**Kick-off: solar panel cleaning robot**

Our photovoltaics group needs a small robot that wipes dust off solar modules without water, so that it can compare soiling and cleaning methods on its roof array. An operator standing in sight steers it from a laptop's built-in radio. We expect to build 10 a year for ourselves and partner laboratories.

**Work**
- Modules are 1.65 m up the slope and 1 m wide, tilted up to 28 degrees, with dry glass. Nothing hard may touch the glass.
- Payload is 3 kg of instruments in the group's existing carrier. It hangs from four M4 screws on a rectangle 96 mm (along travel) by 90 mm, and its load centre sits 40 mm above the glass.
- Climbing speed without payload is at least 0.3 m/s.
- It climbs for 1.5 hours on a charge, without payload.

**Limits**
- It fits a transport case 300 by 300 mm inside, in plan.
- It weighs no more than 2.2 kg without payload, because it is placed on the module with one hand.
- It is used outdoors in dry weather, with dew in the morning. It need not survive rain.

**Safety**
- If power, radio or controller fails, the robot must not leave the module.
- Any point that restrains it takes a jerk of 250 N.
- People will lean on it: 150 N from a hand on its top.

**Cost**
- We aim for €600 a robot in parts and outside work. There is no money for tooling that ten a year cannot repay.

**Who makes it**
- We are a university laboratory with a workshop for metal, wood and plastics, printers and an electronics bench. Local firms cast, mould, plate, weld, form sheet and make boards for us in small lots, and we buy from the usual catalogues.

# The design

**Grip decides the layout**

With payload the robot weighs 5 kg, or 49 N. At 28 degrees the slope pulls with 23 N and the glass carries 43 N. Climbing therefore needs a friction coefficient above tan 28° = 0.53. I ask for a cloth with 0.64 on dry module glass. That gives 27.7 N of grip, and leaves (27.7 − 23)/5 = 0.9 m/s² for speeding up.

The obvious layout is wheels or tracks with a driven brush. Four wheel drives and two brush drives would be two gearmotors more than I need, about 180 g each, and would take a 2 kg machine past 2.2 kg. Two tracks and one brush need fewer motors, but they add belts and pulleys of our own, and their treads press dust into the glass. So I let the cleaning cloths drive. A cloth-faced disc flat on the glass only spins, because its thrusts cancel. Leaned outward, it bears on its outer rim, and that rim pushes like a wheel. With the left discs turning one way and the right discs the other, the robot drives. With all four turning alike, it spins on the spot.

I lean the discs 6 degrees. Across 100 mm this lifts the inner rim by 10.5 mm, well beyond what cloth and cushion give way. The price is a narrow wiped stripe: if the cloth sinks 1.25 mm, the stripe is 1.25/sin 6° = 12 mm wide.

Two discs would each carry half the load and need 0.5 × 27.7 N × 50 mm = 0.69 N m before they slip. Four share it, and they stand without a castor. The downhill pair bears more. With the payload as high as the deck, the centre lies about 90 mm up, so 23 × 90/150 = 14 N shifts to the rear pair and each downhill rim bears 18 N. It slips at 0.64 × 18 N × 50 mm = 0.58 N m.

A catalogue 37 mm gearmotor with a 56:1 spur gearbox is rated at 0.637 N m and peaks at 0.81 with its current limited to 2 A. Discs of 125 mm would need 0.72 N m, above the rating, so 100 mm it is. On an 11.1 V pack the motor runs free at 165 rpm, which is 0.86 m/s at the rim. Twice the reduction would leave 0.43 m/s, and 0.3 would be doubtful once the cloth slips.

The discs stand 150 mm apart both ways, which makes the robot about 251 mm wide.

**Holding a disc that pushes at its edge**

The disc is a bought 100 mm hook-and-loop backing pad with an M10 insert. Moulding our own would need a tool that 40 discs a year cannot repay. The 6 mm microfibre cloth presses onto its hooks and peels off for washing. It is cut with a knife, because a laser would melt its edge hard, just where the rim bears.

The rim bends the drive shaft. At the gearbox boss, 80 mm up the disc's axis, 18 N up and 12 N of drag give about 1.2 N m. In the 6 mm shaft that is 1200/21 = 57 MPa. Even mild steel endures some 100 MPa turning under a clamp's edge, but this is more side load than such gearmotors are sold for. Their bronze bushes are wearing parts whose life stays open: unless the maker allows the load, a separate bearing block must relieve them, at the cost of another machined piece in each drive.

A jaw coupling used normally would hang the disc on its TPU spider. I run one stainless spindle through both hubs instead. Its end is bored for the motor shaft and slit, and the upper hub's screw closes it like a collet. The lower hub and spider then carry nothing. A single clamp collar could replace the coupling and save about 8 g a drive; I accept that for a catalogue clamp with a known bore fit. All four spindles stop on a thrust washer, so the discs stand at one height.

The spindle's length also sets the deck, whose underside is 94 mm above the glass. The battery and its ties clear the glass by 55 mm. Without the 17.5 mm of plain shank below the coupling they would clear it by about 37 mm, and the carrier's load centre could not sit at 40.

**Frame and brackets**

I could bend four tabs on the chassis itself, but then a change of lean means a new chassis. Four identical brackets, each bent once by 6 degrees, keep the angle in a small cheap piece. They are laser-cut from the same 3 mm 5052 aluminium as the chassis and anodised with it, before their nuts go in. All 40 a year run in one brake set-up.

A hand pressing 150 N is worst at the deck's front corner. With payload the rim there takes 150 × 170/150 × 180/250 + 49/4 = 135 N. At the chassis edge that is 135 × 70 = 9.4 N m on 40 × 3 mm, or 157 MPa against a yield near 190. In 2 mm 304 stainless the brackets would need no coating, but they would see about 350 MPa against a yield near 210, and weigh about 110 g more in all.

The chassis is a waisted plate of 3 mm 5052 aluminium, laser-cut and anodised. The same hand on the centreline, at the deck's front edge, puts 97 N under each front rim, robot and payload included, and bends the plate across its 54 mm wings with 97 × 125/81 = 150 MPa; at 2 mm it would be 337 and yield. In 3 mm steel the plate would weigh some 270 g more, and the covers of board and encoders would then break the mass limit.

**When the power goes**

Self-locking gears would stop the discs, but not a cloth sliding on dew. A line is needed anyway, so it does the job: a bought self-retracting tether for 5 kg, from the module's upper frame to an eye on the chassis nose. The eye lies 245 mm ahead of the rear rims, so 1.4 m of line reaches 1.645 m down the module. Its stop is set to leave 50 mm at the lower edge. The eye is 35 mm ahead of the couplings, which keeps the line off them when the robot stands across the slope. A 250 N jerk pulling partly downward bends the nose's root with about 45 MPa.

On a stop command, a lost link or a low pack, the motor bridges hold the discs on their encoder counts. Relays short the motors only when the main switch is off or the supply or controller fails. The robot may then creep, at an estimated 95 mm/s with payload, until the line ends it.

**Power, cables and assembly**

Six 18650 cells give 11.1 V and 5.2 Ah, or 58 Wh. They hang under the chassis on foam tape and two cable ties. One control board stands above on spacers, with its antenna on a tongue away from the metal. Four flat cables arch from the encoders to keyed sockets, and none crosses a turning joint.

The chassis gets its spacers and spring pins, then pad and battery. Each bracket, with its gearmotor, comes up under the chassis and takes four M4 screws from above into captive nuts. Each disc unit then slides up its shaft, and one clamp screw holds it. The board, motor plugs and battery plug come last. All threads but the clamp screws' get locker, since the discs run both ways. A worn gearmotor comes out with its bracket.

**Check against the brief**

- Plan size: met, 254 by 251 mm of 300 by 300, nose included.
- Mass: met, 1.9 of 2.2 kg. With 110 g of covers it comes to 2.0 kg, which the sums above use.
- 3 kg at 28 degrees: to be tested. The slope asks 23 × 0.05/4 = 0.29 N m a drive, of 0.637 rated. A slipping downhill rim asks 0.58 on an assumed friction, so the motors' heat must be measured. Dry grip is only a fifth above the slope's pull, and parts of each stripe push at an angle. Dew takes the margin away.
- Carrier: its four holes are there. It must fit under the battery and between the discs, which are 50 mm apart; its outline must be had from the group and checked against the model before release.
- 0.3 m/s: to be tested, since slip is unknown.
- 1.5 hours: 58 Wh at an estimated 30 W gives 1.9 hours; to be tested.
- Nothing hard on the glass: not yet met. The robot touches it only with knife-cut cloth, but the tether's reel must hang clear, and its hanger on the upper frame has to be worked out.
- Radio steering: Bluetooth; range to be tested.
- Staying on the module: met on dry glass at the lower edge by the tether, if its stop is set and the robot climbs nose first and turns no more than 90 degrees off the line. Missed at the side edges: without power, a robot standing aslant near one can creep over it. Rails clamped to both side frames, higher than the discs' rims, must stop it there; their hold is to be tested, and they move from module to module with the robot. On dew it may slide down to the stop. Without grip, 1.35 m bring 23 × 1.35 = 31 J, which 250 N stops only over 31/(250 − 23) = 0.14 m. The aramid line stretches far less, so the tether needs a shock absorber, and a stop set higher by its stroke.
- 250 N jerk: met at the chassis eye, 45 MPa against a yield near 190; the bought tether, its reel's hanger and the side rails are to be tested.
- 150 N hand: missed. The brackets hold even with the hand on the deck's front corner, at 157 MPa against a yield near 190. But the same 135 N bends the 6 mm motor shaft with 135 × 41/21 = 264 MPa; the maker must name its steel, and if that yields, the bearing block has to come in. The uncovered control board takes up the middle of the deck, and the open encoders stand highest of all. Neither may be leaned on until covers, standing on the chassis and on the gearboxes, take the hand. They have to be worked out within 110 g, and what a gearmotor bears under its cover is to be tested.
- Dry weather and dew: the board is still to be varnished, and the encoders are open until their covers come; to be tested then.
- €600: not costed; all parts must be priced before release. Bought pads and drives, one bracket for all corners and no moulds serve it.

The main weakness is coverage. A pass wipes two 12 mm stripes, so a module 1 m wide takes about forty passes. At least the lowest 65 mm stay unwiped, because the stop holds the rear discs 50 mm short of the edge and they bear beside their centres. A stop set higher by the shock absorber's 0.14 m makes that about 0.2 m. Whether that serves the group's comparison has to be asked, and how much dust a stripe loses is to be tested.

**Open points**

The model that follows doesn't have these yet:

- Side rails: they hold up release, since a robot could fall from the roof.
- Covers of board and encoders: they hold up release too.
- Hanger and shock absorber for the tether's reel: they hold up release as well, since the stop at the lower edge depends on them.
- Bearing blocks, if the gearmotor's maker doesn't allow the load on its shaft: his answer holds up release.

design.py (build123d, millimetres) builds the pieces and their assembly, and ends with product, the parts list, where each made piece names the folder of its shop programs. Its other words: bodies: what moves as one, the first standing still; joins: how the copies of a body hold; joints: a tree, each at 0 in the pose drawn; flexible: thin and springy; couples: gears, screws, belts and cables; rolls: how it runs on the floor; cables: drawn only; order: each copy with the way it comes from, and how far; show: about six seconds of the product at work; along: threaded on before the wire is fixed; in_place: wound, tied or threaded where it sits; carries: the load of its use; yearly: how many are made in a year; spec: the ratings, loads, sizes and flows of such a product; drives: what moves each axis; tools: tool points with their payload; tolerances: datums, sizes and fits that matter, by piece. Part 1 of 2:

FILE: design.py
"""Solar panel cleaning robot: four cloth-faced discs, each leaning 6 degrees, wipe the glass and drive on their outer rims.

An operator steers it by sight, over Bluetooth. The glass is the floor. x is forward (up the module's slope), y is to the left.
"""
import math

from build123d import *


# ---- Layout
TILT = 6  # disc against the glass, for a module at 28 degrees
WHEELBASE = 150  # between the discs' centres
TRACK = 150
UNITS = {"front left": (1, 1, 96), "front right": (1, -1, 24), "rear right": (-1, -1, 204), "rear left": (-1, 1, 300)}  # end, side, angle at which the disc stands
LEAD_IN = 0.4
TRACTION = 0.5  # travel against the rims' way

# ---- Disc brush: a cloth on a bought backing pad
DISC_D = 100
CLOTH_T = 6
HOOK_T = 0.5  # hook fabric
CUSHION_T = 4
BACK_D, BACK_RIM, BACK_H = 97, 1.2, 23
BACK_LAND, BACK_STEP, BACK_CONE_H, BACK_BLEND = 3, 0.5, 6, 12
NECK_ROOT_D, NECK_D, NECK_BAND, NECK_EDGE = 30, 27, 5, 1
INSERT_D, INSERT_L, THREAD_MOUTH = 15, 19, 0.2  # moulded into the neck
STUD_D, STUD_PITCH, STUD_L = 10, 1.5, 18  # M10 x 1.5, the thread of 100 mm backing pads
STUD_CHAMFER, RELIEF_D, RELIEF_L = 1, 7.7, 3
COLLAR_D, COLLAR_AF, COLLAR_T, COLLAR_CHAMFER = 17, 15, 2.5, 0.8
SHANK_D, SHANK_L, SHANK_FILLET = 8, 17.5, 1
SHANK_FIT, TIP_CHAMFER = 0.01, 0.3  # the shank lies within 8 h7, and runs on through the coupling's two 8 H7 bores
BORE_L, BORE_DRILL_D, BORE_DRILL_L, DRILL_POINT = 15, 5.8, 16, 118  # its end is reamed 6 H7 for the gearmotor's shaft
COLLET_SLIT_W, COLLET_SLIT_L = 0.8, 15  # and slit into two jaws

# ---- Jaw coupling D20 x L25 with clamp hubs
COUPLING_D, HUB_L, JAW_L = 20, 7.5, 9.5
SPIDER_T, LEG_W, JAW_R = 10, 6.5, 2.5
SPIDER_BORE, SPIDER_PRELOAD = 8.4, 0.08
SLIT_W, SLIT_ANGLE = 1, -45
CLAMP_D, CLAMP_PITCH, CLAMP_L, CLAMP_CLEAR, CLAMP_BORE = 2.5, 0.45, 8, 2.9, 5
CLAMP_REACH, CLAMP_SEAT = 6.5, 2.5  # the screw from the axis, and its head from the slit

# ---- Gearmotor, from the gearbox's face upward
GEARBOX_D, GEARBOX_L, SLEEVE_T = 37, 24, 0.6
FRONT_T, REAR_T, PLATE_LIP = 4.5, 3, 1
MOUNT_PCD, MOUNT_COUNT, MOUNT_D = 31, 6, 3  # face of a 37 mm gearmotor: six M3 on a 31 mm circle
SHAFT_OFFSET, BOSS_D, BOSS_L = 7, 12, 6.5
SHAFT_D, SHAFT_FIT, SHAFT_L, FLAT_L, OVER_FLAT = 6, 0.02, 22, 12, 5.4  # the gearmotor's 6 mm D shaft
BUSH_D, REAR_BUSH_D, JOURNAL_D, SHOULDER_D = 8, 6, 4, 5
RUN_PLAY, END_PLAY = 0.04, 0.1
WASHER_D, WASHER_T = 10, 1.5  # tight on the shaft: spindle and coupling stop on it, and it passes the robot's weight to the bush
POST_D, CASE_SCREW_D, CASE_HEAD_D = 4.2, 2.5, 4.6
CAN_SCREW_PCD, CAN_SCREW_ANGLE = 17, 130
PIN_D, PIN_SEAT, GEAR_HUB_D = 2, 2.5, 3.4
STAGES = [(0.4, 12, 30, 17, 2.5), (0.4, 12, 30, 14, 2.5), (0.5, 10, 30, 10.5, 3), (0.6, 10, 30, 5, 5)]  # module, pinion, wheel, wheel's height and width
PROFILE_SHIFT, BACKLASH, PINION_OVER = 0.4, 0.05, 0.3
STAGE_ANGLES = (69, -65)  # from the motor to the first pin, and on to the second
CAN_D, CAN_L, CAN_T, CAP_T, CAP_BOSS = 33, 22, 1, 3, 2
STAKE, STAKE_COUNT = (2, 3, 0.8), 4  # tabs of the can's rim, staked into notches of the end cap
ROTOR_SHAFT_D, ROTOR_BUSH_D, ROTOR_BUSH_L, CAN_PILOT_D = 2, 5, 3, 7
FIELD_T, FIELD_L, FIELD_ARC, AIR_GAP = 4, 15, 130, 0.5
STACK_L, COIL_D, COIL_END, COMMUTATOR_D = 10, 17, 2.5, 6
TERMINAL_PITCH, TERMINAL = 24, (0.5, 2.8)
ENCODER_D, ENCODER_GAP, PCB_T = 34, 3.5, 1.6
MAGNET_D, MAGNET_T, MAGNET_HUB_D, MAGNET_RISE = 14, 3, 8, 4
HALL, HALL_ANGLES = (1.5, 4, 3), (229, 303)  # a quarter period apart on 11 pole pairs
ENCODER_SOCKET_Y = 8.5

# ---- Bracket and chassis
BRACKET_W, BRACKET_HALF, BRACKET_T, BRACKET_CORNER, BEND_R = 40, 52, 3, 14, 3
MOTOR_REACH = 32  # from the bend to the gearbox's centre
M3_CLEAR, M4_CLEAR, BOSS_CLEAR = 3.4, 4.5, 12.5
BOLT_ROWS, BOLT_SPAN = (14, 41), 24  # the rows lie inboard of the bend
BOLT_D, BOLT_L, MOTOR_SCREW_L = 4, 16, 6  # the bolts' ends hang below their nuts; the motor screws enter the gearbox by the 3 that it allows
CLINCH_D, CLINCH_SHANK, CLINCH_BODY = 5.4, 0.9, (7.9, 2)  # self-clinching M4 nuts
DOWEL_D, DOWEL_L, DOWEL_WALL, DOWEL_CLEAR, DOWEL_SLOT = 3, 5, 0.6, 3.4, 4.4  # spring pins
CHASSIS_T, WING_L, WING_W, WAIST_W, CHASSIS_CORNER = 3, 54, 110, 64, 6  # outline in plan
CARRIER_SPAN, PAYLOAD_Z = (96, 90), 40  # four M4 holes from which the user's carrier hangs, and its load's centre under the battery
TETHER_D, TETHER_X, NOSE_R, NOSE_ANGLE = 8, 120, 9, 30  # the tether's eye, on a nose that holds the line 35 mm ahead of the couplings

# ---- Battery: six 18650 cells, three in series
CELL_D, CELL_L, CELL_COLUMNS, CELL_LAYERS = 18.2, 65, 3, 2
WRAP_T, STRIP_T, GUARD = 0.3, 0.2, (1, 46, 22)  # nickel strips and protection board
PACK_L, PACK_X = 70, -10
FOLD_W, FOLD_DEPTH, FOLD_DROP = 0.8, 0.15, 10  # the shrink sleeve's fold along each flank
PAD, PAD_SQUEEZE = (60, 40, 1.5), 0.5  # double-sided foam tape: the ties press the pack into it, and it holds the pack lengthwise
TIE_W, TIE_T, TIE_HEAD, TIE_X = 3.6, 1.2, (6, 4, 5), (-26, 17)
TIE_HEAD_DROP, TIE_TAIL, TIE_SPLAY = 11, 27, 12
LEAD_D, LEAD_PITCH = 2.6, 5
LEAD_BEND, LEAD_LOOP = 16, 26  # the lead's way behind the pack
LEAD_TIE_W, LEAD_TIE_T, LEAD_TIE_HEAD, LEAD_TIE_Y = 2.5, 1, (4.5, 4, 3.5), 27  # its strain relief

# ---- Control board
BOARD_L, BOARD_W, BOARD_CORNER, BOARD_X = 85, 56, 3, -14.5
BOARD_HOLES, BOARD_HOLE_D = (78, 49), 3.2
ANTENNA_W, ANTENNA_REACH = 22, 40  # a tongue holds the Bluetooth antenna 31 mm clear of chassis, battery and leads
STANDOFF_D, STANDOFF_L, BOARD_SCREW_L = 4.2, 8, 6  # self-clinching
PH_POLES, PH_PITCH, PH_HOLE_D = 6, 2, 0.75  # JST PH
PH_BODY, PH_SHIFT, PH_WALL, PH_FLOOR, PH_TOP = (13.9, 4.5, 6), 0.55, 0.5, 1.5, 8.3
SOCKETS = {"front left": (30, 9), "front right": (30, -9), "rear right": (21, -9), "rear left": (21, 9)}  # on the board
XT_BODY, XT_AT, XT_HOLE_D, XT_DEPTH, XT_GRIP = (10.2, 13, 5.2), (-25, 16), 1.9, 6, 8  # XT30
XT_BACK, XT_ANCHORS, XT_ANCHOR_D = 4, ((-5.5, 10), (5.5, 10)), 1  # two soldered anchors take the plug's pull
PLUG_GRIP = 0.04  # a plug is drawn this much wider than its socket, for the grip of its sprung contacts
CORE_D = 1.3

# ---- What follows from these sizes
SIN, COS = math.sin(math.radians(TILT)), math.cos(math.radians(TILT))
BACK_Z = CLOTH_T + HOOK_T + CUSHION_T  # along a disc's axis, from the cloth's face
NECK_Z = BACK_Z + BACK_H
LOWER_HUB_Z = NECK_Z + COLLAR_T + SHANK_L
UPPER_HUB_Z = LOWER_HUB_Z + 2 * HUB_L + SPIDER_T
FACE_Z = UPPER_HUB_Z + WASHER_T + END_PLAY + BOSS_L
FLAT_R = OVER_FLAT - SHAFT_D / 2
DISC_RISE = DISC_D / 2 * SIN
BEND_Y = TRACK / 2 + FACE_Z * SIN - (MOTOR_REACH - SHAFT_OFFSET) * COS
DECK_Z = DISC_RISE + FACE_Z * COS + (MOTOR_REACH - SHAFT_OFFSET) * SIN  # the chassis' underside
CAN_TOP = GEARBOX_L + CAN_L
ENCODER_Z = CAN_TOP + CAP_T + ENCODER_GAP
MAGNET_Z = ENCODER_Z + PCB_T + MAGNET_RISE
STACK_Z = GEARBOX_L + (CAN_L - STACK_L - CAN_T) / 2
ROTOR_D = CAN_D - 2 * (CAN_T + FIELD_T + AIR_GAP)
RATIO = math.prod(wheel / pinion for _, pinion, wheel, *_ in STAGES)
PACK_W, PACK_H = CELL_COLUMNS * CELL_D + 2 * WRAP_T, CELL_LAYERS * CELL_D + 2 * WRAP_T
PACK_GAP = PAD[2] - PAD_SQUEEZE
PACK_Z = DECK_Z - PACK_GAP - PACK_H / 2
LEAD_Y = PACK_W / 2 + TIE_T + WRAP_T + LEAD_D  # between the two cores, under the chassis' edge
CELL_X = -PACK_L / 2 + WRAP_T + STRIP_T  # the cells' rear ends in the pack
GUARD_X = CELL_X + CELL_L + STRIP_T
BOARD_Z = DECK_Z + STANDOFF_L
BRACKET_BOLTS = [(-row, side * BOLT_SPAN / 2) for row in BOLT_ROWS for side in (-1, 1)]
CHASSIS_BOLTS = [(end * WHEELBASE / 2 + y, side * (BEND_Y + x)) for end, side, _ in UNITS.values() for x, y in BRACKET_BOLTS]
CHASSIS_DOWELS = [(end * WHEELBASE / 2, side * (BEND_Y - row)) for end, side, _ in UNITS.values() for row in BOLT_ROWS]
CARRIER_HOLES = [(end * CARRIER_SPAN[0] / 2, side * CARRIER_SPAN[1] / 2) for end, side, _ in UNITS.values()]
TETHER_EYE = (TETHER_X, 0)
BOARD_FIXINGS = [(i * BOARD_HOLES[0] / 2, j * BOARD_HOLES[1] / 2) for i in (-1, 1) for j in (-1, 1)]
STANDOFFS = [(BOARD_X + x, y) for x, y in BOARD_FIXINGS]
PH_PINS = [(k - (PH_POLES - 1) / 2) * PH_PITCH for k in range(PH_POLES)]
UP = (Align.CENTER, Align.CENTER, Align.MIN)
DOWN = (Align.CENTER, Align.CENTER, Align.MAX)


def polar(radius, angle, about=(0, 0)):
    return about[0] + radius * math.cos(math.radians(angle)), about[1] + radius * math.sin(math.radians(angle))


def bearing(a, b):
    return math.degrees(math.atan2(b[1] - a[1], b[0] - a[0]))


def gear_centres():
    """The motor's axis, the three pins and the output shaft, each at its stage's centre distance from the one before."""
    a, b, c, d = (module * (pinion + wheel) / 2 for module, pinion, wheel, *_ in STAGES)
    first = polar(a, STAGE_ANGLES[0])
    second, output = polar(b, STAGE_ANGLES[1], first), (-SHAFT_OFFSET, 0)
    span = math.dist(second, output)
    third = polar(c, bearing(second, output) + math.degrees(math.acos((c * c + span * span - d * d) / (2 * c * span))), second)
    return [(0, 0), first, second, third, output]


CENTRES = gear_centres()
PINS, OUTPUT = CENTRES[1:-1], CENTRES[-1]
MOUNT_HOLES = [polar(MOUNT_PCD / 2, (k + 0.5) * 360 / MOUNT_COUNT) for k in range(MOUNT_COUNT)]
POSTS = [polar(MOUNT_PCD / 2, angle) for angle in (0, 120, 240)]
CAN_SCREWS = [polar(CAN_SCREW_PCD / 2, CAN_SCREW_ANGLE + turn) for turn in (0, 180)]


def rounds(diameter, z0, z1, at=((0, 0),)):
    """Upright cylinders from z0 to z1, as features."""
    with BuildPart() as feature:
        with Locations(*[(x, y, z0) for x, y in at]):
            Cylinder(diameter / 2, z1 - z0, align=UP)
    return feature.part


def turned(profile):
    """A profile of (radius, z) revolved about z."""
    with BuildPart() as feature:
        with BuildSketch(Plane.XZ):
            Polygon(*profile, align=None)
        revolve(axis=Axis.Z)
    return feature.part


def bush_profile(bore, outside, length, inner=LEAD_IN, outer=LEAD_IN):
    r, big = bore / 2, outside / 2
    return [(r + inner, 0), (big - outer, 0), (big, outer), (big, length - outer), (big - outer, length), (r + inner, length), (r, length - inner), (r, inner)]


# ---- Frame
def chassis_outline():
    with BuildSketch() as plan:
        Rectangle(WHEELBASE, WAIST_W)
        with GridLocations(WHEELBASE + BRACKET_W - WING_L, 0, 2, 1):
            Rectangle(WING_L, WING_W)
        front, apex = (WHEELBASE + BRACKET_W) / 2, TETHER_X + NOSE_R / math.sin(math.radians(NOSE_ANGLE))
        root = (apex - front) * math.tan(math.radians(NOSE_ANGLE))
        Polygon((front, -root), (apex, 0), (front, root), align=None)
        fillet(plan.vertices().sort_by(Axis.X)[:-1], CHASSIS_CORNER)
        fillet(plan.vertices().sort_by(Axis.X)[-1], NOSE_R)
        with Locations(*[(x, side * WAIST_W / 2) for x in TIE_X for side in (-1, 1)]):  # notches keep the ties in place
            RectangleRounded(TIE_W + 3.4, WAIST_W - PACK_W + 0.4, 1.5, mode=Mode.SUBTRACT)
    return plan.sketch


def make_chassis():
    outline = chassis_outline()
    with BuildPart() as chassis:
        extrude(outline, amount=CHASSIS_T, dir=(0, 0, 1))
        for diameter, places in ((M4_CLEAR, CHASSIS_BOLTS + CARRIER_HOLES), (TETHER_D, [TETHER_EYE]), (DOWEL_D, CHASSIS_DOWELS), (STANDOFF_D, STANDOFFS),
                                 (M3_CLEAR, [(PACK_X, LEAD_TIE_Y)])):
            with Locations(*places):
                Hole(diameter / 2)
    return chassis.part


MOTOR_FACE = Rot(0, TILT, 0) * Pos(MOTOR_REACH, 0, 0)  # the gearbox's seat on a bracket


def make_bracket():
    """The origin lies on the bend, on the upper face; x points outboard."""
    with BuildPart() as bracket:
        with BuildSketch(Plane.XZ) as side:
            tip, knee = polar(BRACKET_HALF, -TILT), (-BRACKET_T * math.tan(math.radians(TILT / 2)), -BRACKET_T)
            Polygon((-BRACKET_HALF, 0), (-BRACKET_HALF, -BRACKET_T), knee, polar(BRACKET_T, -90 - TILT, tip), tip, (0, 0), align=None)
            fillet(side.vertices().sort_by_distance((*knee, 0))[0], BEND_R)
            fillet(side.vertices().sort_by_distance((0, 0, 0))[0], BEND_R + BRACKET_T)
        extrude(amount=BRACKET_W / 2, both=True)
        fillet([edge for edge in bracket.edges() if abs(edge.length - BRACKET_T) < 1e-3], BRACKET_CORNER)
        with Locations(*BRACKET_BOLTS):
            Hole(CLINCH_D / 2)
        with BuildSketch():  # a hole and a slot for the dowels
            with Locations((-BOLT_ROWS[0], 0)):
                Circle(DOWEL_CLEAR / 2)
            with Locations((-BOLT_ROWS[1], 0)):
                SlotOverall(DOWEL_SLOT, DOWEL_CLEAR)
        extrude(amount=-BRACKET_T, mode=Mode.SUBTRACT)
        with Locations(MOTOR_FACE):
            with Locations(*MOUNT_HOLES):
                Hole(M3_CLEAR / 2)
            with Locations(OUTPUT):
                Hole(BOSS_CLEAR / 2)
    return bracket.part


def make_battery_pad():
    with BuildPart() as pad:
        with BuildSketch():
            RectangleRounded(*PAD[:2], 3)
        extrude(amount=PAD[2])
    return pad.part


def board_outline():
    """The antenna's tongue lies midway between the two left motors."""
    with BuildSketch() as plan:
        Rectangle(BOARD_L, BOARD_W)
        with Locations((-BOARD_X, BOARD_W / 2)):
            Rectangle(ANTENNA_W, ANTENNA_REACH, align=(Align.CENTER, Align.MIN))
        fillet(plan.vertices(), BOARD_CORNER)
    return plan.sketch


def make_control_board():
    outline = board_outline()
    with BuildPart() as board:
        extrude(outline, amount=PCB_T, dir=(0, 0, 1))
        with Locations(*BOARD_FIXINGS):
            Hole(BOARD_HOLE_D / 2)
        with Locations(*[(x, y + pin) for x, y in SOCKETS.values() for pin in PH_PINS]):
            Hole(PH_HOLE_D / 2)
        with Locations(XT_AT), GridLocations(LEAD_PITCH, 0, 2, 1):
            Hole(XT_HOLE_D / 2)
        with Locations(XT_AT), Locations(*XT_ANCHORS):
            Hole(XT_ANCHOR_D / 2)
    return board.part


# ---- Coupling, spindle and disc
def jaw_outline(grow=0.0):
    """The quarter between two of the spider's legs."""
    with BuildSketch() as quarter:
        with Locations((LEG_W / 2 + grow, LEG_W / 2 + grow)):
            RectangleRounded(COUPLING_D, COUPLING_D, JAW_R, align=Align.MIN)
    return quarter.sketch


SLIT = Rot(0, 0, SLIT_ANGLE)
CLAMP = SLIT * Pos(CLAMP_REACH, CLAMP_SEAT, HUB_L / 2) * Rot(-90, 0, 0)  # the clamp screw's seat in a hub


def make_coupling_hub():
    """Slit midway between its jaws: it clamps its shaft at any angle."""
    quarter = jaw_outline()
    with BuildPart() as hub:
        profile = bush_profile(SHANK_D, COUPLING_D, HUB_L)
        add(turned([*profile[:3], (COUPLING_D / 2, HUB_L), *profile[5:]]))
        with BuildSketch(Plane.XY.offset(HUB_L)):
            with PolarLocations(0, 2):
                add(quarter)
            Circle(COUPLING_D / 2, mode=Mode.INTERSECT)
        extrude(amount=JAW_L)
        chamfer(hub.edges().group_by(Axis.Z)[-1], LEAD_IN)
        with Locations(SLIT):
            Box(COUPLING_D, SLIT_W, HUB_L, align=(Align.MIN, Align.CENTER, Align.MIN), mode=Mode.SUBTRACT)
        with Locations(CLAMP):
            Cylinder(CLAMP_BORE / 2, COUPLING_D, align=UP, mode=Mode.SUBTRACT)
            Cylinder(CLAMP_CLEAR / 2, CLAMP_SEAT, align=DOWN, mode=Mode.SUBTRACT)
            Cylinder(CLAMP_D / 2, COUPLING_D, align=DOWN, mode=Mode.SUBTRACT)
    return hub.part


def spider_outline():
    quarter = jaw_outline(SPIDER_PRELOAD / 2)
    with BuildSketch() as cross:
        Circle(COUPLING_D / 2)
        with PolarLocations(0, 4):
            add(quarter, mode=Mode.SUBTRACT)
    return cross.sketch


def make_spider():
    """Its straight legs are wider than the room between the jaws, and leave no play. The spindle passes through its bore
    and holds both hubs in line, so that it bears neither the rim's moment nor the disc's weight."""
    outline = spider_outline()
    with BuildPart() as spider:
        extrude(outline, amount=SPIDER_T, dir=(0, 0, 1))
        Hole(SPIDER_BORE / 2)
    return spider.part


SEAT_D, SPINDLE_TIP = SHANK_D - SHANK_FIT, UPPER_HUB_Z - NECK_Z
BORE_POINT = BORE_DRILL_L + BORE_DRILL_D / 2 / math.tan(math.radians(DRILL_POINT / 2))


def make_spindle():
    """One piece from the disc to the motor; the origin lies under the collar. Its end takes 14 mm of the motor's shaft and stops on the
    thrust washer, so all four discs stand at one height. The upper hub shuts its jaws on the shaft like a collet's, and holds the disc on."""
    shank_r, bore_r, drill_r, tip = SEAT_D / 2, SHAFT_D / 2, BORE_DRILL_D / 2, SPINDLE_TIP
    with BuildPart() as spindle:
        with BuildSketch(Plane.XZ) as section:
            Polygon((0, -STUD_L), (STUD_D / 2, -STUD_L), (STUD_D / 2, -RELIEF_L), (RELIEF_D / 2, -RELIEF_L), (RELIEF_D / 2, 0), (COLLAR_D / 2, 0), (COLLAR_D / 2, COLLAR_T),
                    (shank_r, COLLAR_T), (shank_r, tip), (bore_r, tip), (bore_r, tip - BORE_L), (drill_r, tip - BORE_L), (drill_r, tip - BORE_DRILL_L),
                    (0, tip - BORE_POINT), align=None)
            for corner, size in (((STUD_D / 2, -STUD_L, 0), STUD_CHAMFER), ((COLLAR_D / 2, COLLAR_T, 0), COLLAR_CHAMFER), ((shank_r, tip, 0), TIP_CHAMFER),
                                 ((bore_r, tip, 0), TIP_CHAMFER)):
                chamfer(section.vertices().sort_by_distance(corner)[0], size)
            fillet(section.vertices().sort_by_distance((shank_r, COLLAR_T, 0))[0], SHANK_FILLET)
        revolve(axis=Axis.Z)
        with Locations((0, 0, tip)):
            Box(2 * SHANK_D, COLLET_SLIT_W, COLLET_SLIT_L, align=DOWN, mode=Mode.SUBTRACT)
        with BuildSketch():  # spanner flats
            Circle(COLLAR_D)
            Rectangle(COLLAR_AF, 2 * COLLAR_D, mode=Mode.SUBTRACT)
        extrude(amount=COLLAR_T, mode=Mode.SUBTRACT)
    return spindle.part


def make_insert():
    with BuildPart() as insert:
        add(turned(bush_profile(STUD_D, INSERT_D, INSERT_L, THREAD_MOUTH)))
    return insert.part


def make_disc_back():
    """A flat land round the rim, a shallow cone, and a neck with a stepped band at its top."""
    land, band = BACK_D / 2 - BACK_LAND, BACK_H - NECK_BAND
    with BuildPart() as back:
        with BuildSketch(Plane.XZ) as section:
            Polygon((0, 0), (BACK_D / 2, 0), (BACK_D / 2, BACK_RIM), (land, BACK_RIM), (land - BACK_STEP, BACK_RIM + BACK_STEP), (NECK_ROOT_D / 2, BACK_CONE_H),
                    (NECK_D / 2 + BACK_STEP, band), (NECK_D / 2, band + BACK_STEP), (NECK_D / 2, BACK_H), (0, BACK_H), align=None)
            for corner, radius in (((NECK_ROOT_D / 2, BACK_CONE_H, 0), BACK_BLEND), ((NECK_D / 2, BACK_H, 0), NECK_EDGE)):
                fillet(section.vertices().sort_by_distance(corner)[0], radius)
        revolve(axis=Axis.Z)
        with Locations((0, 0, BACK_H)):
            Cylinder(INSERT_D / 2, INSERT_L, align=DOWN, mode=Mode.SUBTRACT)
    return back.part


def make_cushion():
    with BuildPart() as cushion:
        Cone(DISC_D / 2, BACK_D / 2, CUSHION_T, align=UP)
    return cushion.part


def make_hook_sheet():
    with BuildPart() as sheet:
        Cylinder(DISC_D / 2, HOOK_T, align=UP)
    return sheet.part


def make_cloth_pad():
    with BuildPart() as cloth:
        Cylinder(DISC_D / 2, CLOTH_T, align=UP)
    return cloth.part


# ---- The bought gearmotor: z = 0 is the gearbox's face
PLATE_D = GEARBOX_D - 2 * SLEEVE_T
REAR_Z = GEARBOX_L - REAR_T
OUTPUT_D = SHAFT_D - SHAFT_FIT


def toothed(module, teeth, shift, z0, z1):
    """A spur gear of 20 degrees, with a tooth on +x."""
    alpha, pitch = math.radians(20), module * teeth / 2
    base, root, tip = pitch * math.cos(alpha), pitch + module * (shift - 1.25), pitch + module * (shift + 1)
    involute = lambda angle: math.tan(angle) - angle
    thick = (module * (math.pi / 2 + 2 * shift * math.tan(alpha)) - BACKLASH) / (2 * pitch) + involute(alpha)
    half = lambda r: math.degrees(thick - involute(math.acos(min(base / r, 1))))
    radii, edges = (root, (max(root, base) + tip) / 2, tip), []
    for k in range(teeth):
        rise, fall, following = ([polar(r, n * 360 / teeth + way * half(r)) for r in radii] for n, way in ((k, -1), (k, 1), (k + 1, -1)))
        edges += [Edge.make_three_point_arc(*rise), Edge.make_line(rise[-1], fall[-1]), Edge.make_three_point_arc(*fall[::-1]), Edge.make_line(fall[0], following[0])]
    return Solid.extrude(Pos(0, 0, z0) * Face(Wire(edges)), (0, 0, z1 - z0))


def wheel_of(stage):
    module, _, teeth, z, width = STAGES[stage]
    return toothed(module, teeth, -PROFILE_SHIFT, z, z + width)


def pinion_of(stage):
    module, teeth, _, z, width = STAGES[stage]
    return toothed(module, teeth, PROFILE_SHIFT, z - PINION_OVER, STAGES[stage - 1][3] if stage else z + width + PINION_OVER)


def case_screw(length):
    r, head = CASE_SCREW_D / 2, CASE_HEAD_D / 2
    return turned([(0, 0), (head, 0), (r, head - r), (r, length), (0, length)])


def make_gearbox_front():
    with BuildPart() as plate:
        add(rounds(GEARBOX_D, 0, PLATE_LIP))
        add(rounds(PLATE_D, PLATE_LIP, FRONT_T))
        add(rounds(POST_D, FRONT_T, REAR_Z, POSTS))
        with BuildSketch():  # crescent recess
            Circle(BOSS_D)
            with Locations(OUTPUT):
                Circle(BUSH_D, mode=Mode.SUBTRACT)
        extrude(amount=PLATE_LIP, mode=Mode.SUBTRACT)
        add(rounds(BOSS_D, -BOSS_L, 0, [OUTPUT]))
        chamfer(plate.edges().group_by(Axis.Z)[0], 1)
        for diameter, z0, places in ((BUSH_D, -BOSS_L, [OUTPUT]), (MOUNT_D, 0, MOUNT_HOLES), (PIN_D, FRONT_T - PIN_SEAT, PINS)):
            add(rounds(diameter, z0, FRONT_T, places), mode=Mode.SUBTRACT)
        with Locations(*POSTS):
            add(case_screw(GEARBOX_L), mode=Mode.SUBTRACT)
    return plate.part


def make_gearbox_sleeve():
    with BuildPart() as sleeve:
        add(rounds(GEARBOX_D, PLATE_LIP, GEARBOX_L - PLATE_LIP))
        Hole(PLATE_D / 2)
    return sleeve.part


def make_gearbox_rear():
    with BuildPart() as plate:
        add(rounds(PLATE_D, REAR_Z, GEARBOX_L))
        add(rounds(GEARBOX_D, GEARBOX_L - PLATE_LIP, GEARBOX_L))
        chamfer(plate.edges().group_by(Axis.Z)[-1], LEAD_IN)
        for diameter, places in ((CAN_PILOT_D, [(0, 0)]), (REAR_BUSH_D, [OUTPUT]), (PIN_D, PINS), (CASE_SCREW_D, POSTS)):
            with Locations(*places):
                Hole(diameter / 2)
        with Locations(*[(x, y, REAR_Z) for x, y in CAN_SCREWS]):
            add(case_screw(REAR_T), mode=Mode.SUBTRACT)
    return plate.part


def make_case_screw(length):
    with BuildPart() as screw:
        add(case_screw(length))
        for turn in (0, 90):
            Box(CASE_SCREW_D, 0.5, 0.8, rotation=(0, 0, turn), align=UP, mode=Mode.SUBTRACT)
    return screw.part


def make_ring(bore, outside, length):
    """A bush or a washer."""
    with BuildPart() as ring:
        Cylinder(outside / 2, length, align=UP)
        Hole(bore / 2)
    return ring.part


def make_gear_pin():
    with BuildPart() as pin:
        add(rounds(PIN_D, FRONT_T - PIN_SEAT, REAR_Z + PIN_SEAT))
    return pin.part


def make_compound_gear(stage):
    with BuildPart() as gear:
        add(rounds(GEAR_HUB_D, FRONT_T + END_PLAY, REAR_Z - END_PLAY))
        add(wheel_of(stage))
        add(pinion_of(stage + 1))
        Hole((PIN_D + RUN_PLAY) / 2)
    return gear.part


def make_output_shaft():
    """It runs in two bronze bushes, and its gear and shoulder hold it between them. It has no groove: the rim's 1.2 N m bend the plain shaft with 57 MPa."""
    r, shoulder, journal, gear_z = OUTPUT_D / 2, SHOULDER_D / 2, (JOURNAL_D - RUN_PLAY) / 2, STAGES[-1][3]
    with BuildPart() as shaft:
        add(turned([(0, -SHAFT_L), (r - LEAD_IN, -SHAFT_L), (r, LEAD_IN - SHAFT_L), (r, gear_z + 1), (shoulder, gear_z + 1), (shoulder, REAR_Z - END_PLAY),
                    (journal, REAR_Z - END_PLAY), (journal, GEARBOX_L - END_PLAY), (0, GEARBOX_L - END_PLAY)]))
        add(wheel_of(-1))
        with Locations((FLAT_R, 0, -SHAFT_L)):
            Box(SHAFT_D, SHAFT_D, FLAT_L, align=(Align.MIN, Align.CENTER, Align.MIN), mode=Mode.SUBTRACT)
    return shaft.part


def stakes():
    with BuildPart() as tabs:
        with Locations((0, 0, CAN_TOP)), PolarLocations(CAN_D / 2, STAKE_COUNT, start_angle=180 / STAKE_COUNT):
            Box(*STAKE, align=(Align.MAX, Align.CENTER, Align.MIN))
        add(rounds(CAN_D, CAN_TOP, CAN_TOP + CAP_T), mode=Mode.INTERSECT)
    return tabs.part


def make_motor_can():
    with BuildPart() as can:
        add(rounds(CAN_D, GEARBOX_L, CAN_TOP))
        fillet(can.edges().group_by(Axis.Z)[0], CAN_T)
        add(rounds(CAN_D - 2 * CAN_T, GEARBOX_L + CAN_T, CAN_TOP), mode=Mode.SUBTRACT)
        add(rounds(CAN_PILOT_D, GEARBOX_L + CAN_T - ROTOR_BUSH_L, GEARBOX_L))
        add(stakes())
        Hole(ROTOR_BUSH_D / 2)
        with Locations(*CAN_SCREWS):
            Hole(CASE_SCREW_D / 2)
    return can.part


def make_field_magnet():
    with BuildPart() as magnet:
        with BuildSketch(Plane.XZ):
            with Locations((CAN_D / 2 - CAN_T - FIELD_T / 2, STACK_Z + STACK_L / 2)):
                Rectangle(FIELD_T, FIELD_L)
        revolve(axis=Axis.Z, revolution_arc=FIELD_ARC)
    return magnet.part


def make_armature():
    """Shaft and three-pole stack."""
    with BuildPart() as armature:
        with BuildSketch(Plane.XY.offset(STACK_Z)):
            Circle(ROTOR_D / 2)
            Circle(COIL_D / 2 + 1, mode=Mode.SUBTRACT)
            with PolarLocations(ROTOR_D / 2, 3, start_angle=60):
                Rectangle(5, 2.5, mode=Mode.SUBTRACT)
            with PolarLocations(0, 3):
                Rectangle(COIL_D / 2 + 1.5, 3.5, align=(Align.MIN, Align.CENTER))
            Circle(COMMUTATOR_D / 2 + 0.5)
        extrude(amount=STACK_L)
        add(rounds(ROTOR_SHAFT_D, STAGES[0][3] - PINION_OVER, MAGNET_Z + MAGNET_T))
        add(rounds(GEAR_HUB_D, GEARBOX_L + CAN_T + END_PLAY, STACK_Z))
    return armature.part


def make_winding():
    """Three coils and the commutator."""
    core = make_armature()
    with BuildPart() as winding:
        add(rounds(COIL_D, STACK_Z - COIL_END, STACK_Z + STACK_L + COIL_END))
        fillet(winding.edges().filter_by(GeomType.CIRCLE), 2)
        with PolarLocations(COIL_D / 2, 3, start_angle=60):
            Box(COIL_D / 2, 1, 2 * CAN_TOP, mode=Mode.SUBTRACT)
        add(rounds(COMMUTATOR_D, STACK_Z + STACK_L, CAN_TOP - END_PLAY))
        add(core, mode=Mode.SUBTRACT)
    return winding.part


def make_motor_pinion():
    with BuildPart() as pinion:
        add(pinion_of(0))
        add(rounds(ROTOR_SHAFT_D, 0, GEARBOX_L), mode=Mode.SUBTRACT)
    return pinion.part


def terminal_slots():
    with BuildPart() as slots:
        with GridLocations(TERMINAL_PITCH, 0, 2, 1):
            Box(*TERMINAL, MAGNET_Z, align=UP)
    return slots.part


def make_end_cap():
    top = CAN_TOP + CAP_T
    with BuildPart() as cap:
        add(rounds(CAN_D - 2 * CAN_T, CAN_TOP - 2, CAN_TOP))
        add(rounds(CAN_D - 4 * CAN_T, CAN_TOP - 2, CAN_TOP), mode=Mode.SUBTRACT)
        add(rounds(CAN_D, CAN_TOP, top))
        chamfer(cap.edges().group_by(Axis.Z)[-1], LEAD_IN)
        with Locations((0, 0, CAN_TOP)), PolarLocations(CAN_D / 2, STAKE_COUNT, start_angle=180 / STAKE_COUNT):
            Box(2 * STAKE[0], STAKE[1], CAP_T, align=UP, mode=Mode.SUBTRACT)
        add(rounds(BUSH_D, top, top + CAP_BOSS))
        with Locations((0, 0, top)), GridLocations(TERMINAL_PITCH, 0, 2, 1):  # the encoder board's seats
            Box(2.5, 5, ENCODER_GAP, align=UP)
        add(rounds(ROTOR_BUSH_D, CAN_TOP, CAN_TOP + ROTOR_BUSH_L), mode=Mode.SUBTRACT)
        Hole(GEAR_HUB_D / 2, depth=MAGNET_Z)
        add(terminal_slots(), mode=Mode.SUBTRACT)
    return cap.part


def make_motor_brush():
    """Carbon, leaf and terminal, with its solder on the encoder board."""
    z, reach, top = CAN_TOP - 3, TERMINAL_PITCH / 2, ENCODER_Z + PCB_T
    with BuildPart() as brush:
        with Locations((reach, 0, top)):
            Box(3, 4.5, 2, align=UP)
            fillet(brush.edges().group_by(Axis.Z)[-1] + brush.edges().filter_by(Axis.Z), 1.2)
            Box(*TERMINAL, top - z, align=DOWN)
        with Locations((COMMUTATOR_D / 2, 0, z)):
            Box(3, 2, 2, align=(Align.MIN, Align.CENTER, Align.MIN))
            Box(reach - COMMUTATOR_D / 2, 0.3, 2, align=(Align.MIN, Align.CENTER, Align.MIN))
    return brush.part


def make_encoder_board():
    with BuildPart() as board:
        add(rounds(ENCODER_D, ENCODER_Z, ENCODER_Z + PCB_T))
        Hole(BUSH_D / 2, depth=MAGNET_Z)
        add(terminal_slots(), mode=Mode.SUBTRACT)
        with Locations((0, 0, ENCODER_Z + PCB_T)), PolarLocations(TERMINAL_PITCH / 2 + 1, 2, start_angle=215, angular_range=220):  # chip capacitors
            Box(1.3, 2, 0.9, align=UP)
    return board.part


def make_hall_sensor():
    with BuildPart() as sensor:
        with Locations((0, 0, MAGNET_RISE - 0.5)):
            Box(*HALL, align=UP)
        chamfer(sensor.edges().filter_by(Axis.Z).group_by(Axis.X)[0], 0.6)
        with GridLocations(0, 1.27, 1, 3):
            Box(0.4, 0.4, MAGNET_RISE, align=UP)
    return sensor.part


def make_magnet_hub():
    with BuildPart() as hub:
        Cylinder(MAGNET_HUB_D / 2, MAGNET_T, align=UP)
        Cylinder(ROTOR_BUSH_D / 2, MAGNET_T, align=DOWN)
        Hole(ROTOR_SHAFT_D / 2)
    return hub.part


# ---- Plugs and sockets
def ph_pins(z0, z1):
    with BuildPart() as pins:
        with Locations(*[(pin, 0, z0) for pin in PH_PINS]):
            Box(0.5, 0.5, z1 - z0, align=UP)
    return pins.part


def make_socket(tails):
    """JST PH, six poles; the origin is the middle of the pins. The slot in its wall keys the plug."""
    length, width, height = PH_BODY
    with BuildPart() as socket:
        with Locations((0, -PH_SHIFT, 0)):
            Box(length, width, height, align=UP)
        with Locations((0, -PH_SHIFT, PH_FLOOR)):
            Box(length - 2 * PH_WALL, width - 2 * PH_WALL, height, align=UP, mode=Mode.SUBTRACT)
            Box(length - 4.7, width, height, align=(Align.CENTER, Align.MIN, Align.MIN), mode=Mode.SUBTRACT)
        add(ph_pins(-tails, height - 1))
    return socket.part


def make_motor_plug():
    length, width, height = PH_BODY
    with BuildPart() as plug:
        with Locations((0, -PH_SHIFT, PH_FLOOR)):
            Box(length - 2 * PH_WALL + PLUG_GRIP, width - 2 * PH_WALL + PLUG_GRIP, height - PH_FLOOR, align=UP)
            chamfer(plug.edges().group_by(Axis.Z)[0], LEAD_IN)
            Box(length - 5, width / 2, height - PH_FLOOR, align=(Align.CENTER, Align.MIN, Align.MIN))
        with Locations((0, -PH_SHIFT, height)):
            Box(length, width, PH_TOP - height, align=UP)
        add(ph_pins(0, height - 1), mode=Mode.SUBTRACT)
        add(rounds(CORE_D + 0.1, PH_TOP - 2, PH_TOP, [(pin, 0) for pin in PH_PINS]), mode=Mode.SUBTRACT)
    return plug.part


def xt_section(inset):
    """XT30: the two cut corners key it."""
    with BuildSketch() as section:
        Rectangle(XT_BODY[0] - 2 * inset, XT_BODY[2] - 2 * inset)
        chamfer(section.vertices().group_by(Axis.X)[0], 1.2)
    return section.sketch


def along_y(y):
    return Plane(origin=(0, y, XT_BODY[2] / 2), x_dir=(-1, 0, 0), z_dir=(0, 1, 0))


def make_battery_socket():
    """The origin lies between the solder pins, on the board; the mouth faces +y."""
    shell, mouth, leg = along_y(XT_BACK) * xt_section(0), along_y(XT_BODY[1]) * xt_section(0.6), XT_HOLE_D - 0.3
    with BuildPart() as socket:
        extrude(shell, amount=XT_BODY[1] - XT_BACK, dir=(0, 1, 0))
        extrude(mouth, amount=XT_DEPTH, dir=(0, -1, 0), mode=Mode.SUBTRACT)
        add(rounds(leg, -3, XT_BODY[2] / 2, [(side * LEAD_PITCH / 2, 0) for side in (-1, 1)]))
        with Locations((0, -leg / 2 - 0.1, XT_BODY[2] / 2)), GridLocations(LEAD_PITCH, 0, 2, 1):
            Box(leg + 0.2, XT_BACK + leg, leg, align=(Align.CENTER, Align.MIN, Align.CENTER))
        with Locations(*XT_ANCHORS):
            Box(1.4, 2, XT_BODY[2] / 2, align=UP)
        add(rounds(XT_ANCHOR_D - 0.2, -3, 0, XT_ANCHORS))
    return socket.part


def make_battery_plug():
    nose, grip = along_y(XT_BODY[1]) * xt_section(0.6 - PLUG_GRIP / 2), along_y(XT_BODY[1]) * xt_section(0)
    with BuildPart() as plug:
        extrude(nose, amount=XT_DEPTH, dir=(0, -1, 0))
        chamfer(plug.edges().group_by(Axis.Y)[0], LEAD_IN)
        extrude(grip, amount=XT_GRIP, dir=(0, 1, 0))
        with BuildSketch(along_y(XT_BODY[1] + XT_GRIP)):
            with GridLocations(LEAD_PITCH, 0, 2, 1):
                Circle(LEAD_D / 2 + 0.1)
        extrude(amount=-3, mode=Mode.SUBTRACT)
    return plug.part


# ---- The bought battery: the origin is its middle
def make_battery_wrap():
    with BuildPart() as wrap:
        for wall, mode in ((0, Mode.ADD), (WRAP_T, Mode.SUBTRACT)):
            with BuildPart(mode=mode) as block:
                with BuildSketch(Plane.YZ):
                    RectangleRounded(PACK_W - 2 * wall, PACK_H - 2 * wall, CELL_D / 2 + WRAP_T - wall)
                extrude(amount=PACK_L / 2 - wall, both=True)
                fillet(block.edges().group_by(Axis.X)[-1], 3 - wall)
                fillet(block.edges().group_by(Axis.X)[0], 1 - wall)
        with Locations((0, 0, PACK_H / 2 - FOLD_DROP)), GridLocations(0, PACK_W, 1, 2):
            Box(PACK_L, 2 * FOLD_DEPTH, FOLD_W, mode=Mode.SUBTRACT)
        with BuildSketch(Plane.YZ):
            with GridLocations(LEAD_PITCH, 0, 2, 1):
                Circle(LEAD_D / 2 + 0.2)
        extrude(amount=PACK_L, mode=Mode.SUBTRACT)
    return wrap.part


def make_cell_block():
    """Six 18650 cells, head to tail by columns, with the nickel strips that are welded to their ends."""
    r = CELL_D / 2 - 0.05
    cell = turned([(0, 0), (r - 0.5, 0), (r, 0.5), (r, CELL_L - 1.7), (r - 0.5, CELL_L - 1.2), (3.3, CELL_L - 1.2), (3.3, CELL_L), (0, CELL_L)])
    with BuildPart() as block:
        for column in (-1, 0, 1):
            for layer in (-1, 1):
                add(Pos(CELL_X + CELL_L * (column == 0), column * CELL_D, layer * CELL_D / 2) * Rot(0, 90 if column else -90, 0) * cell)
        for x, side in ((CELL_X - STRIP_T, 1), (CELL_X + CELL_L, -1)):
            with BuildSketch(Plane.YZ.offset(x)):
                for y, columns in ((side * CELL_D / 2, 2), (-side * CELL_D, 1)):
                    with Locations((y, 0)):
                        RectangleRounded((columns - 1) * CELL_D + 8, CELL_D + 8, 2)
            extrude(amount=STRIP_T)
    return block.part


def make_protection_board():
    with BuildPart() as board:
        Box(*GUARD, align=(Align.MIN, Align.CENTER, Align.CENTER))
        with Locations((GUARD[0], 0, 0)), GridLocations(0, 30, 1, 2):
            Box(2, 6.5, 14, align=(Align.MIN, Align.CENTER, Align.CENTER))
    return board.part


def tie_loop(grow):
    with BuildSketch() as loop:
        with Locations((0, grow)):
            Rectangle(PACK_W + 2 * grow, CHASSIS_T + PACK_GAP + PACK_H + 2 * grow, align=(Align.CENTER, Align.MAX))
        fillet(loop.vertices().group_by(Axis.Y)[0], CELL_D / 2 + WRAP_T + grow)
        if grow:
            fillet(loop.vertices().group_by(Axis.Y)[-1], grow)
    return loop.sketch


def make_cable_tie():
    """Closed round the battery and the chassis, its head on the battery's flank, clear of the USB plug; z = 0 is the chassis' upper face."""
    band = Plane.YZ.offset(-TIE_W / 2) * (tie_loop(TIE_T) - tie_loop(0))
    with BuildPart() as tie:
        extrude(band, amount=TIE_W, dir=(1, 0, 0))
        with Locations((0, -PACK_W / 2 - TIE_HEAD[1] / 2, -TIE_HEAD_DROP)):
            Box(*TIE_HEAD)
        with Locations((0, -PACK_W / 2 - TIE_HEAD[1] + TIE_T / 2, -TIE_HEAD_DROP)):
            Box(TIE_W, TIE_T, TIE_TAIL, rotation=(0, TIE_SPLAY, 0), align=DOWN)
    return tie.part


def make_lead_tie():
    """Through its hole, over the chassis' edge and round the battery lead; z = 0 is the chassis' underside."""
    inner, outer = LEAD_TIE_Y + math.sqrt(M3_CLEAR ** 2 - LEAD_TIE_W ** 2) / 2, LEAD_Y + LEAD_D
    with BuildPart() as tie:
        with BuildSketch(Plane.YZ):
            bundle = Polygon((inner, -LEAD_D), (outer, -LEAD_D), (outer, 0), (WAIST_W / 2, CHASSIS_T), (inner, CHASSIS_T), align=None)
            offset(amount=LEAD_TIE_T)
            add(bundle, mode=Mode.SUBTRACT)
        extrude(amount=LEAD_TIE_W / 2, both=True)
        with Locations((0, WAIST_W / 2, CHASSIS_T)):
            Box(*LEAD_TIE_HEAD, align=UP)
    return tie.part


# ---- Standard parts
def shank(diameter, length):
    r, tip = diameter / 2, 0.12 * diameter
    return turned([(0, -length), (r - tip, -length), (r, tip - length), (r, 0), (0, 0)])


def make_cap_screw(diameter, length):
    head, key, depth = {2.5: (4.5, 2, 1.4), 4: (7, 3, 2.2)}[diameter]
    with BuildPart() as screw:  # ISO 4762
        Cylinder(head / 2, diameter, align=UP)
        chamfer(screw.edges().group_by(Axis.Z)[-1], diameter / 10)
        add(shank(diameter, length))
        with BuildSketch(Plane.XY.offset(diameter)):
            RegularPolygon(key / 2, 6, major_radius=False)
        extrude(amount=-depth, mode=Mode.SUBTRACT)
    return screw.part


def make_pan_screw(length):
    with BuildPart() as screw:  # ISO 7045 M3
        Cylinder(2.8, 2.4, align=UP)
        fillet(screw.edges().group_by(Axis.Z)[-1], 1.3)
        add(shank(3, length))
        with Locations((0, 0, 2.4)):
            for turn in (0, 90):
                Box(2.8, 0.6, 1.4, rotation=(0, 0, turn), align=DOWN, mode=Mode.SUBTRACT)
    return screw.part


def make_clinch_nut():
    with BuildPart() as nut:
        Cylinder(CLINCH_BODY[0] / 2, CLINCH_BODY[1], align=UP)
        Cylinder(CLINCH_D / 2, CLINCH_SHANK, align=DOWN)
        Hole(BOLT_D / 2)
    return nut.part


def make_dowel():
    with BuildPart() as dowel:  # ISO 8752 as fitted; free, it is 3.3 across
        Cylinder(DOWEL_D / 2, DOWEL_L, align=UP)
        chamfer(dowel.edges().filter_by(GeomType.CIRCLE), 0.3)
        Hole(DOWEL_D / 2 - DOWEL_WALL)
        Box(DOWEL_D, 0.2, DOWEL_L, align=(Align.MIN, Align.CENTER, Align.MIN), mode=Mode.SUBTRACT)
    return dowel.part


# ---- Places
def spin(angle):
    return Rot(0, 0, angle)


def meshed(angle):
    """The angles of the rotor, the three compound gears and the output shaft, with all teeth in mesh."""
    angles = [angle]
    for stage in (3, 2, 1, 0):
        _, pinion, wheel, *_ = STAGES[stage]
        line = bearing(CENTRES[stage + 1], CENTRES[stage])
        angles.insert(0, line + 180 - (180 - (line - angles[0]) * wheel) / pinion)
    return angles


FLIP = Rot(0, 180, 0)
BRACKETS = [Pos(end * WHEELBASE / 2, side * BEND_Y, DECK_Z) * spin(90 * side) for end, side, _ in UNITS.values()]
MOTORS = [bracket * MOTOR_FACE for bracket in BRACKETS]
TRAINS = [[motor * Pos(*centre) * spin(angle) for centre, angle in zip(CENTRES, meshed(stands))] for motor, (*_, stands) in zip(MOTORS, UNITS.values())]
ROTORS, SHAFTS = [train[0] for train in TRAINS], [train[-1] for train in TRAINS]
DISCS = [shaft * Pos(0, 0, -FACE_Z) for shaft in SHAFTS]
HUBS = [disc * place for disc in DISCS for place in (Pos(0, 0, UPPER_HUB_Z) * Rot(180, 0, 0), Pos(0, 0, LOWER_HUB_Z) * spin(180))]
BOARD = Pos(BOARD_X, 0, BOARD_Z)
PACK = Pos(PACK_X, 0, PACK_Z)
BOARD_SOCKETS = [BOARD * Pos(*SOCKETS[name], PCB_T) * spin(-90) for name in UNITS]
ENCODER_SOCKETS = [motor * Pos(0, ENCODER_SOCKET_Y, ENCODER_Z + PCB_T + PH_BODY[1] / 2 + PH_SHIFT) * Rot(90, 0, 0) * FLIP for motor in MOTORS]
BATTERY_SOCKET = BOARD * Pos(*XT_AT, PCB_T)


def point(place, *at):
    return list((place * Pos(*at)).position)


def way(place, *direction):
    return list((place * Pos(*direction)).position - place.position)


# ---- Cables: the way of each flat cable's middle from its motor to the board, and the direction of its width there
RIBBONS = {
    "front left": [((33, 90, 158), (-0.3, 1, -0.1)), ((9, 74, 169), (-0.5, 0.7, -0.5)), ((-11, 56, 170), (-0.3, 0.6, -0.8)), ((-20, 40, 160), (0, 0.6, -0.8)),
                   ((-15, 28, 147), (0.1, 0.8, -0.6)), ((4, 15, 135), (0.1, 1, -0.3))],
    "front right": [((106, -91, 137), (0.2, 1, 0.6)), ((117, -73, 123), (0.5, 0.4, 0.8)), ((116, -50, 114), (0.2, 0, 1)), ((100, -28, 119), (0.1, -0.7, 0.7)),
                    ((68, -15, 135), (0, -1, 0.1)), ((38, -10, 138), (0, -1, 0)), ((21, -9, 128), (0, -1, 0))],
    "rear right": [((-41, -92, 157), (0.2, 1, 0)), ((-27, -82, 173), (0.1, 1, -0.2)), ((-11, -70, 189), (-0.1, 1, -0.6)), ((14, -47, 200), (-0.6, 0.7, -0.5)),
                   ((29, -29, 192), (-0.9, 0.4, -0.3)), ((31, -19, 175), (-1, 0.1, 0)), ((23, -13, 153), (-0.9, -0.4, 0)), ((12, -10, 133), (-0.4, -0.9, 0))],
    "rear left": [((-103, 96, 156), (0, 1, 0)), ((-96, 90, 167), (0.1, 1, 0.3)), ((-78, 73, 168), (0.4, 1, 0.3)), ((-56, 55, 164), (0.3, 1, 0.5)),
                  ((-33, 43, 155), (0.3, 1, 0.5)), ((-14, 24, 138), (0.2, 1, 0.2)), ((2, 12, 125), (0, 1, 0))],
}
CORE_COLOURS = ["#d9a9c4 plastic"] + ["#d8d9e8 plastic"] * (PH_POLES - 1)

def ribbon(name, start, end):
    """Six cores side by side, from a plug on the board to its plug on the encoder, pin 1 to pin 1; the first core is marked."""
    ends = [(Vector(*point(plug, 0, 0, PH_TOP + out)), Vector(*way(plug, 1, 0, 0)), PH_PITCH) for plug, out in ((start, -1), (start, 2), (end, 2), (end, -1))]
    rows = ends[:2] + [(Vector(*at), Vector(*across), CORE_D) for at, across in RIBBONS[name][::-1]] + ends[2:]
    cores, before = [[] for _ in PH_PINS], rows[0][1]
    for k, (at, across, pitch) in enumerate(rows):
        if k < 2 or k >= len(rows) - 2:
            heading = Vector(*(way(start, 0, 0, 1) if k < 2 else way(end, 0, 0, -1)))
        else:
            heading = ((at - rows[k - 1][0]).normalized() + (rows[k + 1][0] - at).normalized()).normalized()
            across = (across - heading * across.dot(heading)).normalized()
            before = across = across if across.dot(before) > 0 else -across
        for core, pin in zip(cores, PH_PINS):
            core.append(["frame", list(at + across * (pin / PH_PITCH * pitch)), list(heading)])
    return [{"d": CORE_D, "finish": colour, "through": core} for colour, core in zip(CORE_COLOURS, cores)]


def battery_lead(side, colour):
    """From the protection board, through its tie under the chassis' left edge, and up to the plug; side 1 is plus."""
    s, (x, y, z) = side * LEAD_PITCH / 2, point(BATTERY_SOCKET, 0, XT_BODY[1] + XT_GRIP - 2, XT_BODY[2] / 2)
    turn, tied, low = PACK_X + PACK_L / 2 + LEAD_LOOP / 2, (LEAD_Y - side * LEAD_D / 2, DECK_Z - LEAD_D / 2), z - LEAD_LOOP
    course = [(point(PACK, GUARD_X + GUARD[0], s, 0), (1, 0, 0)), ((turn, s, PACK_Z), (1, 0, 0)),
              ((turn + LEAD_Y / 2 - s, LEAD_Y / 2, PACK_Z), (0, 1, 0)), ((turn, tied[0], PACK_Z + LEAD_PITCH), (-1, 0, 0.4)),
              ((PACK_X + LEAD_PITCH, *tied), (-1, 0, 0)), ((PACK_X - LEAD_PITCH, *tied), (-1, 0, 0)),
              ((x - s, LEAD_Y + LEAD_BEND, low), (0, 1, 0)),
              ((x - s, LEAD_Y + LEAD_BEND + LEAD_LOOP / 2, (low + z) / 2), (0, 0, 1)), ((x - s, LEAD_Y + LEAD_BEND, z), (0, -1, 0)), ((x - s, y, z), (0, -1, 0))]
    return {"d": LEAD_D, "finish": colour, "through": [["frame", list(at), list(heading)] for at, heading in course]}


if __name__ == "__main__":
    bracket, hub, spider, spindle, insert, back = make_bracket(), make_coupling_hub(), make_spider(), make_spindle(), make_insert(), make_disc_back()
    cushion, hook_sheet, cloth = make_cushion(), make_hook_sheet(), make_cloth_pad()
    front, sleeve, rear, pin, shaft = make_gearbox_front(), make_gearbox_sleeve(), make_gearbox_rear(), make_gear_pin(), make_output_shaft()
    gears, rear_bush = [make_compound_gear(stage) for stage in range(3)], make_ring(JOURNAL_D, REAR_BUSH_D, REAR_T)
    gearbox_screw, can_screw = make_case_screw(GEARBOX_L - 0.5), make_case_screw(REAR_T + CAN_T + 0.5)
    output_bush, washer = make_ring(OUTPUT_D + RUN_PLAY, BUSH_D, BOSS_L + STAGES[-1][3] - END_PLAY), make_ring(OUTPUT_D, WASHER_D, WASHER_T)
    rotor_bush, magnet_disc = make_ring(ROTOR_SHAFT_D + RUN_PLAY, ROTOR_BUSH_D, ROTOR_BUSH_L), make_ring(MAGNET_HUB_D, MAGNET_D, MAGNET_T)
    can, field, armature, winding, pinion = make_motor_can(), make_field_magnet(), make_armature(), make_winding(), make_motor_pinion()
    cap, brush, encoder, hall, magnet_hub = make_end_cap(), make_motor_brush(), make_encoder_board(), make_hall_sensor(), make_magnet_hub()
    encoder_socket, motor_socket, plug, tie = make_socket(0), make_socket(3.4), make_motor_plug(), make_cable_tie()
    bolt, nut, dowel, standoff = make_cap_screw(BOLT_D, BOLT_L), make_clinch_nut(), make_dowel(), make_ring(MOUNT_D, STANDOFF_D, STANDOFF_L)
    motor_screw, board_screw, clamp_screw = make_pan_screw(MOTOR_SCREW_L), make_pan_screw(BOARD_SCREW_L), make_cap_screw(CLAMP_D, CLAMP_L)
    assembly = Compound(children=[
        Pos(0, 0, DECK_Z) * make_chassis(),  # Chassis-1
        *[place * bracket for place in BRACKETS],  # Motor bracket
        *[Pos(x, y, DECK_Z + CHASSIS_T) * bolt for x, y in CHASSIS_BOLTS],  # Bracket screw
        *[Pos(x, y, DECK_Z - BRACKET_T) * FLIP * nut for x, y in CHASSIS_BOLTS],  # Clinch nut
        *[Pos(x, y, DECK_Z + CHASSIS_T - DOWEL_L) * dowel for x, y in CHASSIS_DOWELS],  # Dowel
        *[motor * Pos(x, y, -BRACKET_T) * FLIP * motor_screw for motor in MOTORS for x, y in MOUNT_HOLES],  # Motor screw
        *[motor * front for motor in MOTORS],  # Gearbox front
        *[motor * sleeve for motor in MOTORS],  # Gearbox sleeve
        *[motor * rear for motor in MOTORS],  # Gearbox rear
        *[motor * Pos(*post) * gearbox_screw for motor in MOTORS for post in POSTS],  # Gearbox screw
        *[motor * Pos(*centre) * pin for motor in MOTORS for centre in PINS],  # Gear pin
        *[motor * Pos(*OUTPUT, -BOSS_L) * output_bush for motor in MOTORS],  # Output bush
        *[motor * Pos(*OUTPUT, REAR_Z) * rear_bush for motor in MOTORS],  # Rear bush
        *[train[1] * gears[0] for train in TRAINS],  # First gear
        *[train[2] * gears[1] for train in TRAINS],  # Second gear
        *[train[3] * gears[2] for train in TRAINS],  # Third gear
        *[place * shaft for place in SHAFTS],  # Output shaft
        *[disc * Pos(0, 0, UPPER_HUB_Z) * washer for disc in DISCS],  # Thrust washer
        *[motor * can for motor in MOTORS],  # Motor can
        *[motor * Pos(x, y, REAR_Z) * can_screw for motor in MOTORS for x, y in CAN_SCREWS],  # Can screw
        *[motor * spin(turn - FIELD_ARC / 2) * field for motor in MOTORS for turn in (0, 180)],  # Field magnet
        *[motor * Pos(0, 0, z) * rotor_bush for motor in MOTORS for z in (GEARBOX_L + CAN_T - ROTOR_BUSH_L, CAN_TOP)],  # Rotor bush
        *[motor * cap for motor in MOTORS],  # End cap
        *[motor * spin(turn) * brush for motor in MOTORS for turn in (0, 180)],  # Motor brush
        *[rotor * armature for rotor in ROTORS],  # Armature
        *[rotor * winding for rotor in ROTORS],  # Winding
        *[rotor * pinion for rotor in ROTORS],  # Motor pinion
        *[rotor * Pos(0, 0, MAGNET_Z) * magnet_hub for rotor in ROTORS],  # Magnet hub
        *[rotor * Pos(0, 0, MAGNET_Z) * magnet_disc for rotor in ROTORS],  # Magnet disc
        *[motor * encoder for motor in MOTORS],  # Encoder board
        *[motor * spin(turn) * Pos(MAGNET_D / 2 + HALL[0], 0, ENCODER_Z + PCB_T) * hall for motor in MOTORS for turn in HALL_ANGLES],  # Hall sensor
        *[place * encoder_socket for place in ENCODER_SOCKETS],  # Encoder socket
        *[place * hub for place in HUBS],  # Coupling hub
        *[place * CLAMP * clamp_screw for place in HUBS],  # Clamp screw
        *[disc * Pos(0, 0, LOWER_HUB_Z + HUB_L) * spider for disc in DISCS],  # Spider
        *[disc * Pos(0, 0, NECK_Z) * spin(-SLIT_ANGLE) * spindle for disc in DISCS],  # Spindle
        *[disc * Pos(0, 0, NECK_Z - INSERT_L) * insert for disc in DISCS],  # Disc insert
        *[disc * Pos(0, 0, BACK_Z) * back for disc in DISCS],  # Disc back
        *[disc * Pos(0, 0, CLOTH_T + HOOK_T) * cushion for disc in DISCS],  # Cushion
        *[disc * Pos(0, 0, CLOTH_T) * hook_sheet for disc in DISCS],  # Hook sheet
        *[disc * cloth for disc in DISCS],  # Cloth pad
        *[Pos(x, y, DECK_Z) * standoff for x, y in STANDOFFS],  # Standoff
        BOARD * make_control_board(),  # Control board-1
        *[Pos(x, y, BOARD_Z + PCB_T) * board_screw for x, y in STANDOFFS],  # Board screw
        *[place * motor_socket for place in BOARD_SOCKETS],  # Motor socket
        *[place * plug for place in ENCODER_SOCKETS + BOARD_SOCKETS],  # Motor plug
        BATTERY_SOCKET * make_battery_socket(),  # Battery socket-1
        BATTERY_SOCKET * make_battery_plug(),  # Battery plug-1
        Pos(PACK_X, 0, DECK_Z - PAD[2]) * make_battery_pad(),  # Battery pad-1
        PACK * make_battery_wrap(),  # Battery-1
        PACK * make_cell_block(),  # Cell block-1
        PACK * Pos(GUARD_X, 0, 0) * make_protection_board(),  # Protection board-1
        *[Pos(x, 0, DECK_Z + CHASSIS_T) * tie for x in TIE_X],  # Cable tie
        Pos(PACK_X, 0, DECK_Z) * make_lead_tie(),  # Lead tie-1
    ])

# ---- The product
RATED_NM, PEAK_NM, RPM = 0.637, 0.81, 178  # at the output shaft; the peak at the bridges' 2 A, the speed free on the motor's own voltage
MOTOR_VOLTS, PACK_VOLTS = 12, 11.1
PAYLOAD_KG, HAND_N = 3, 150
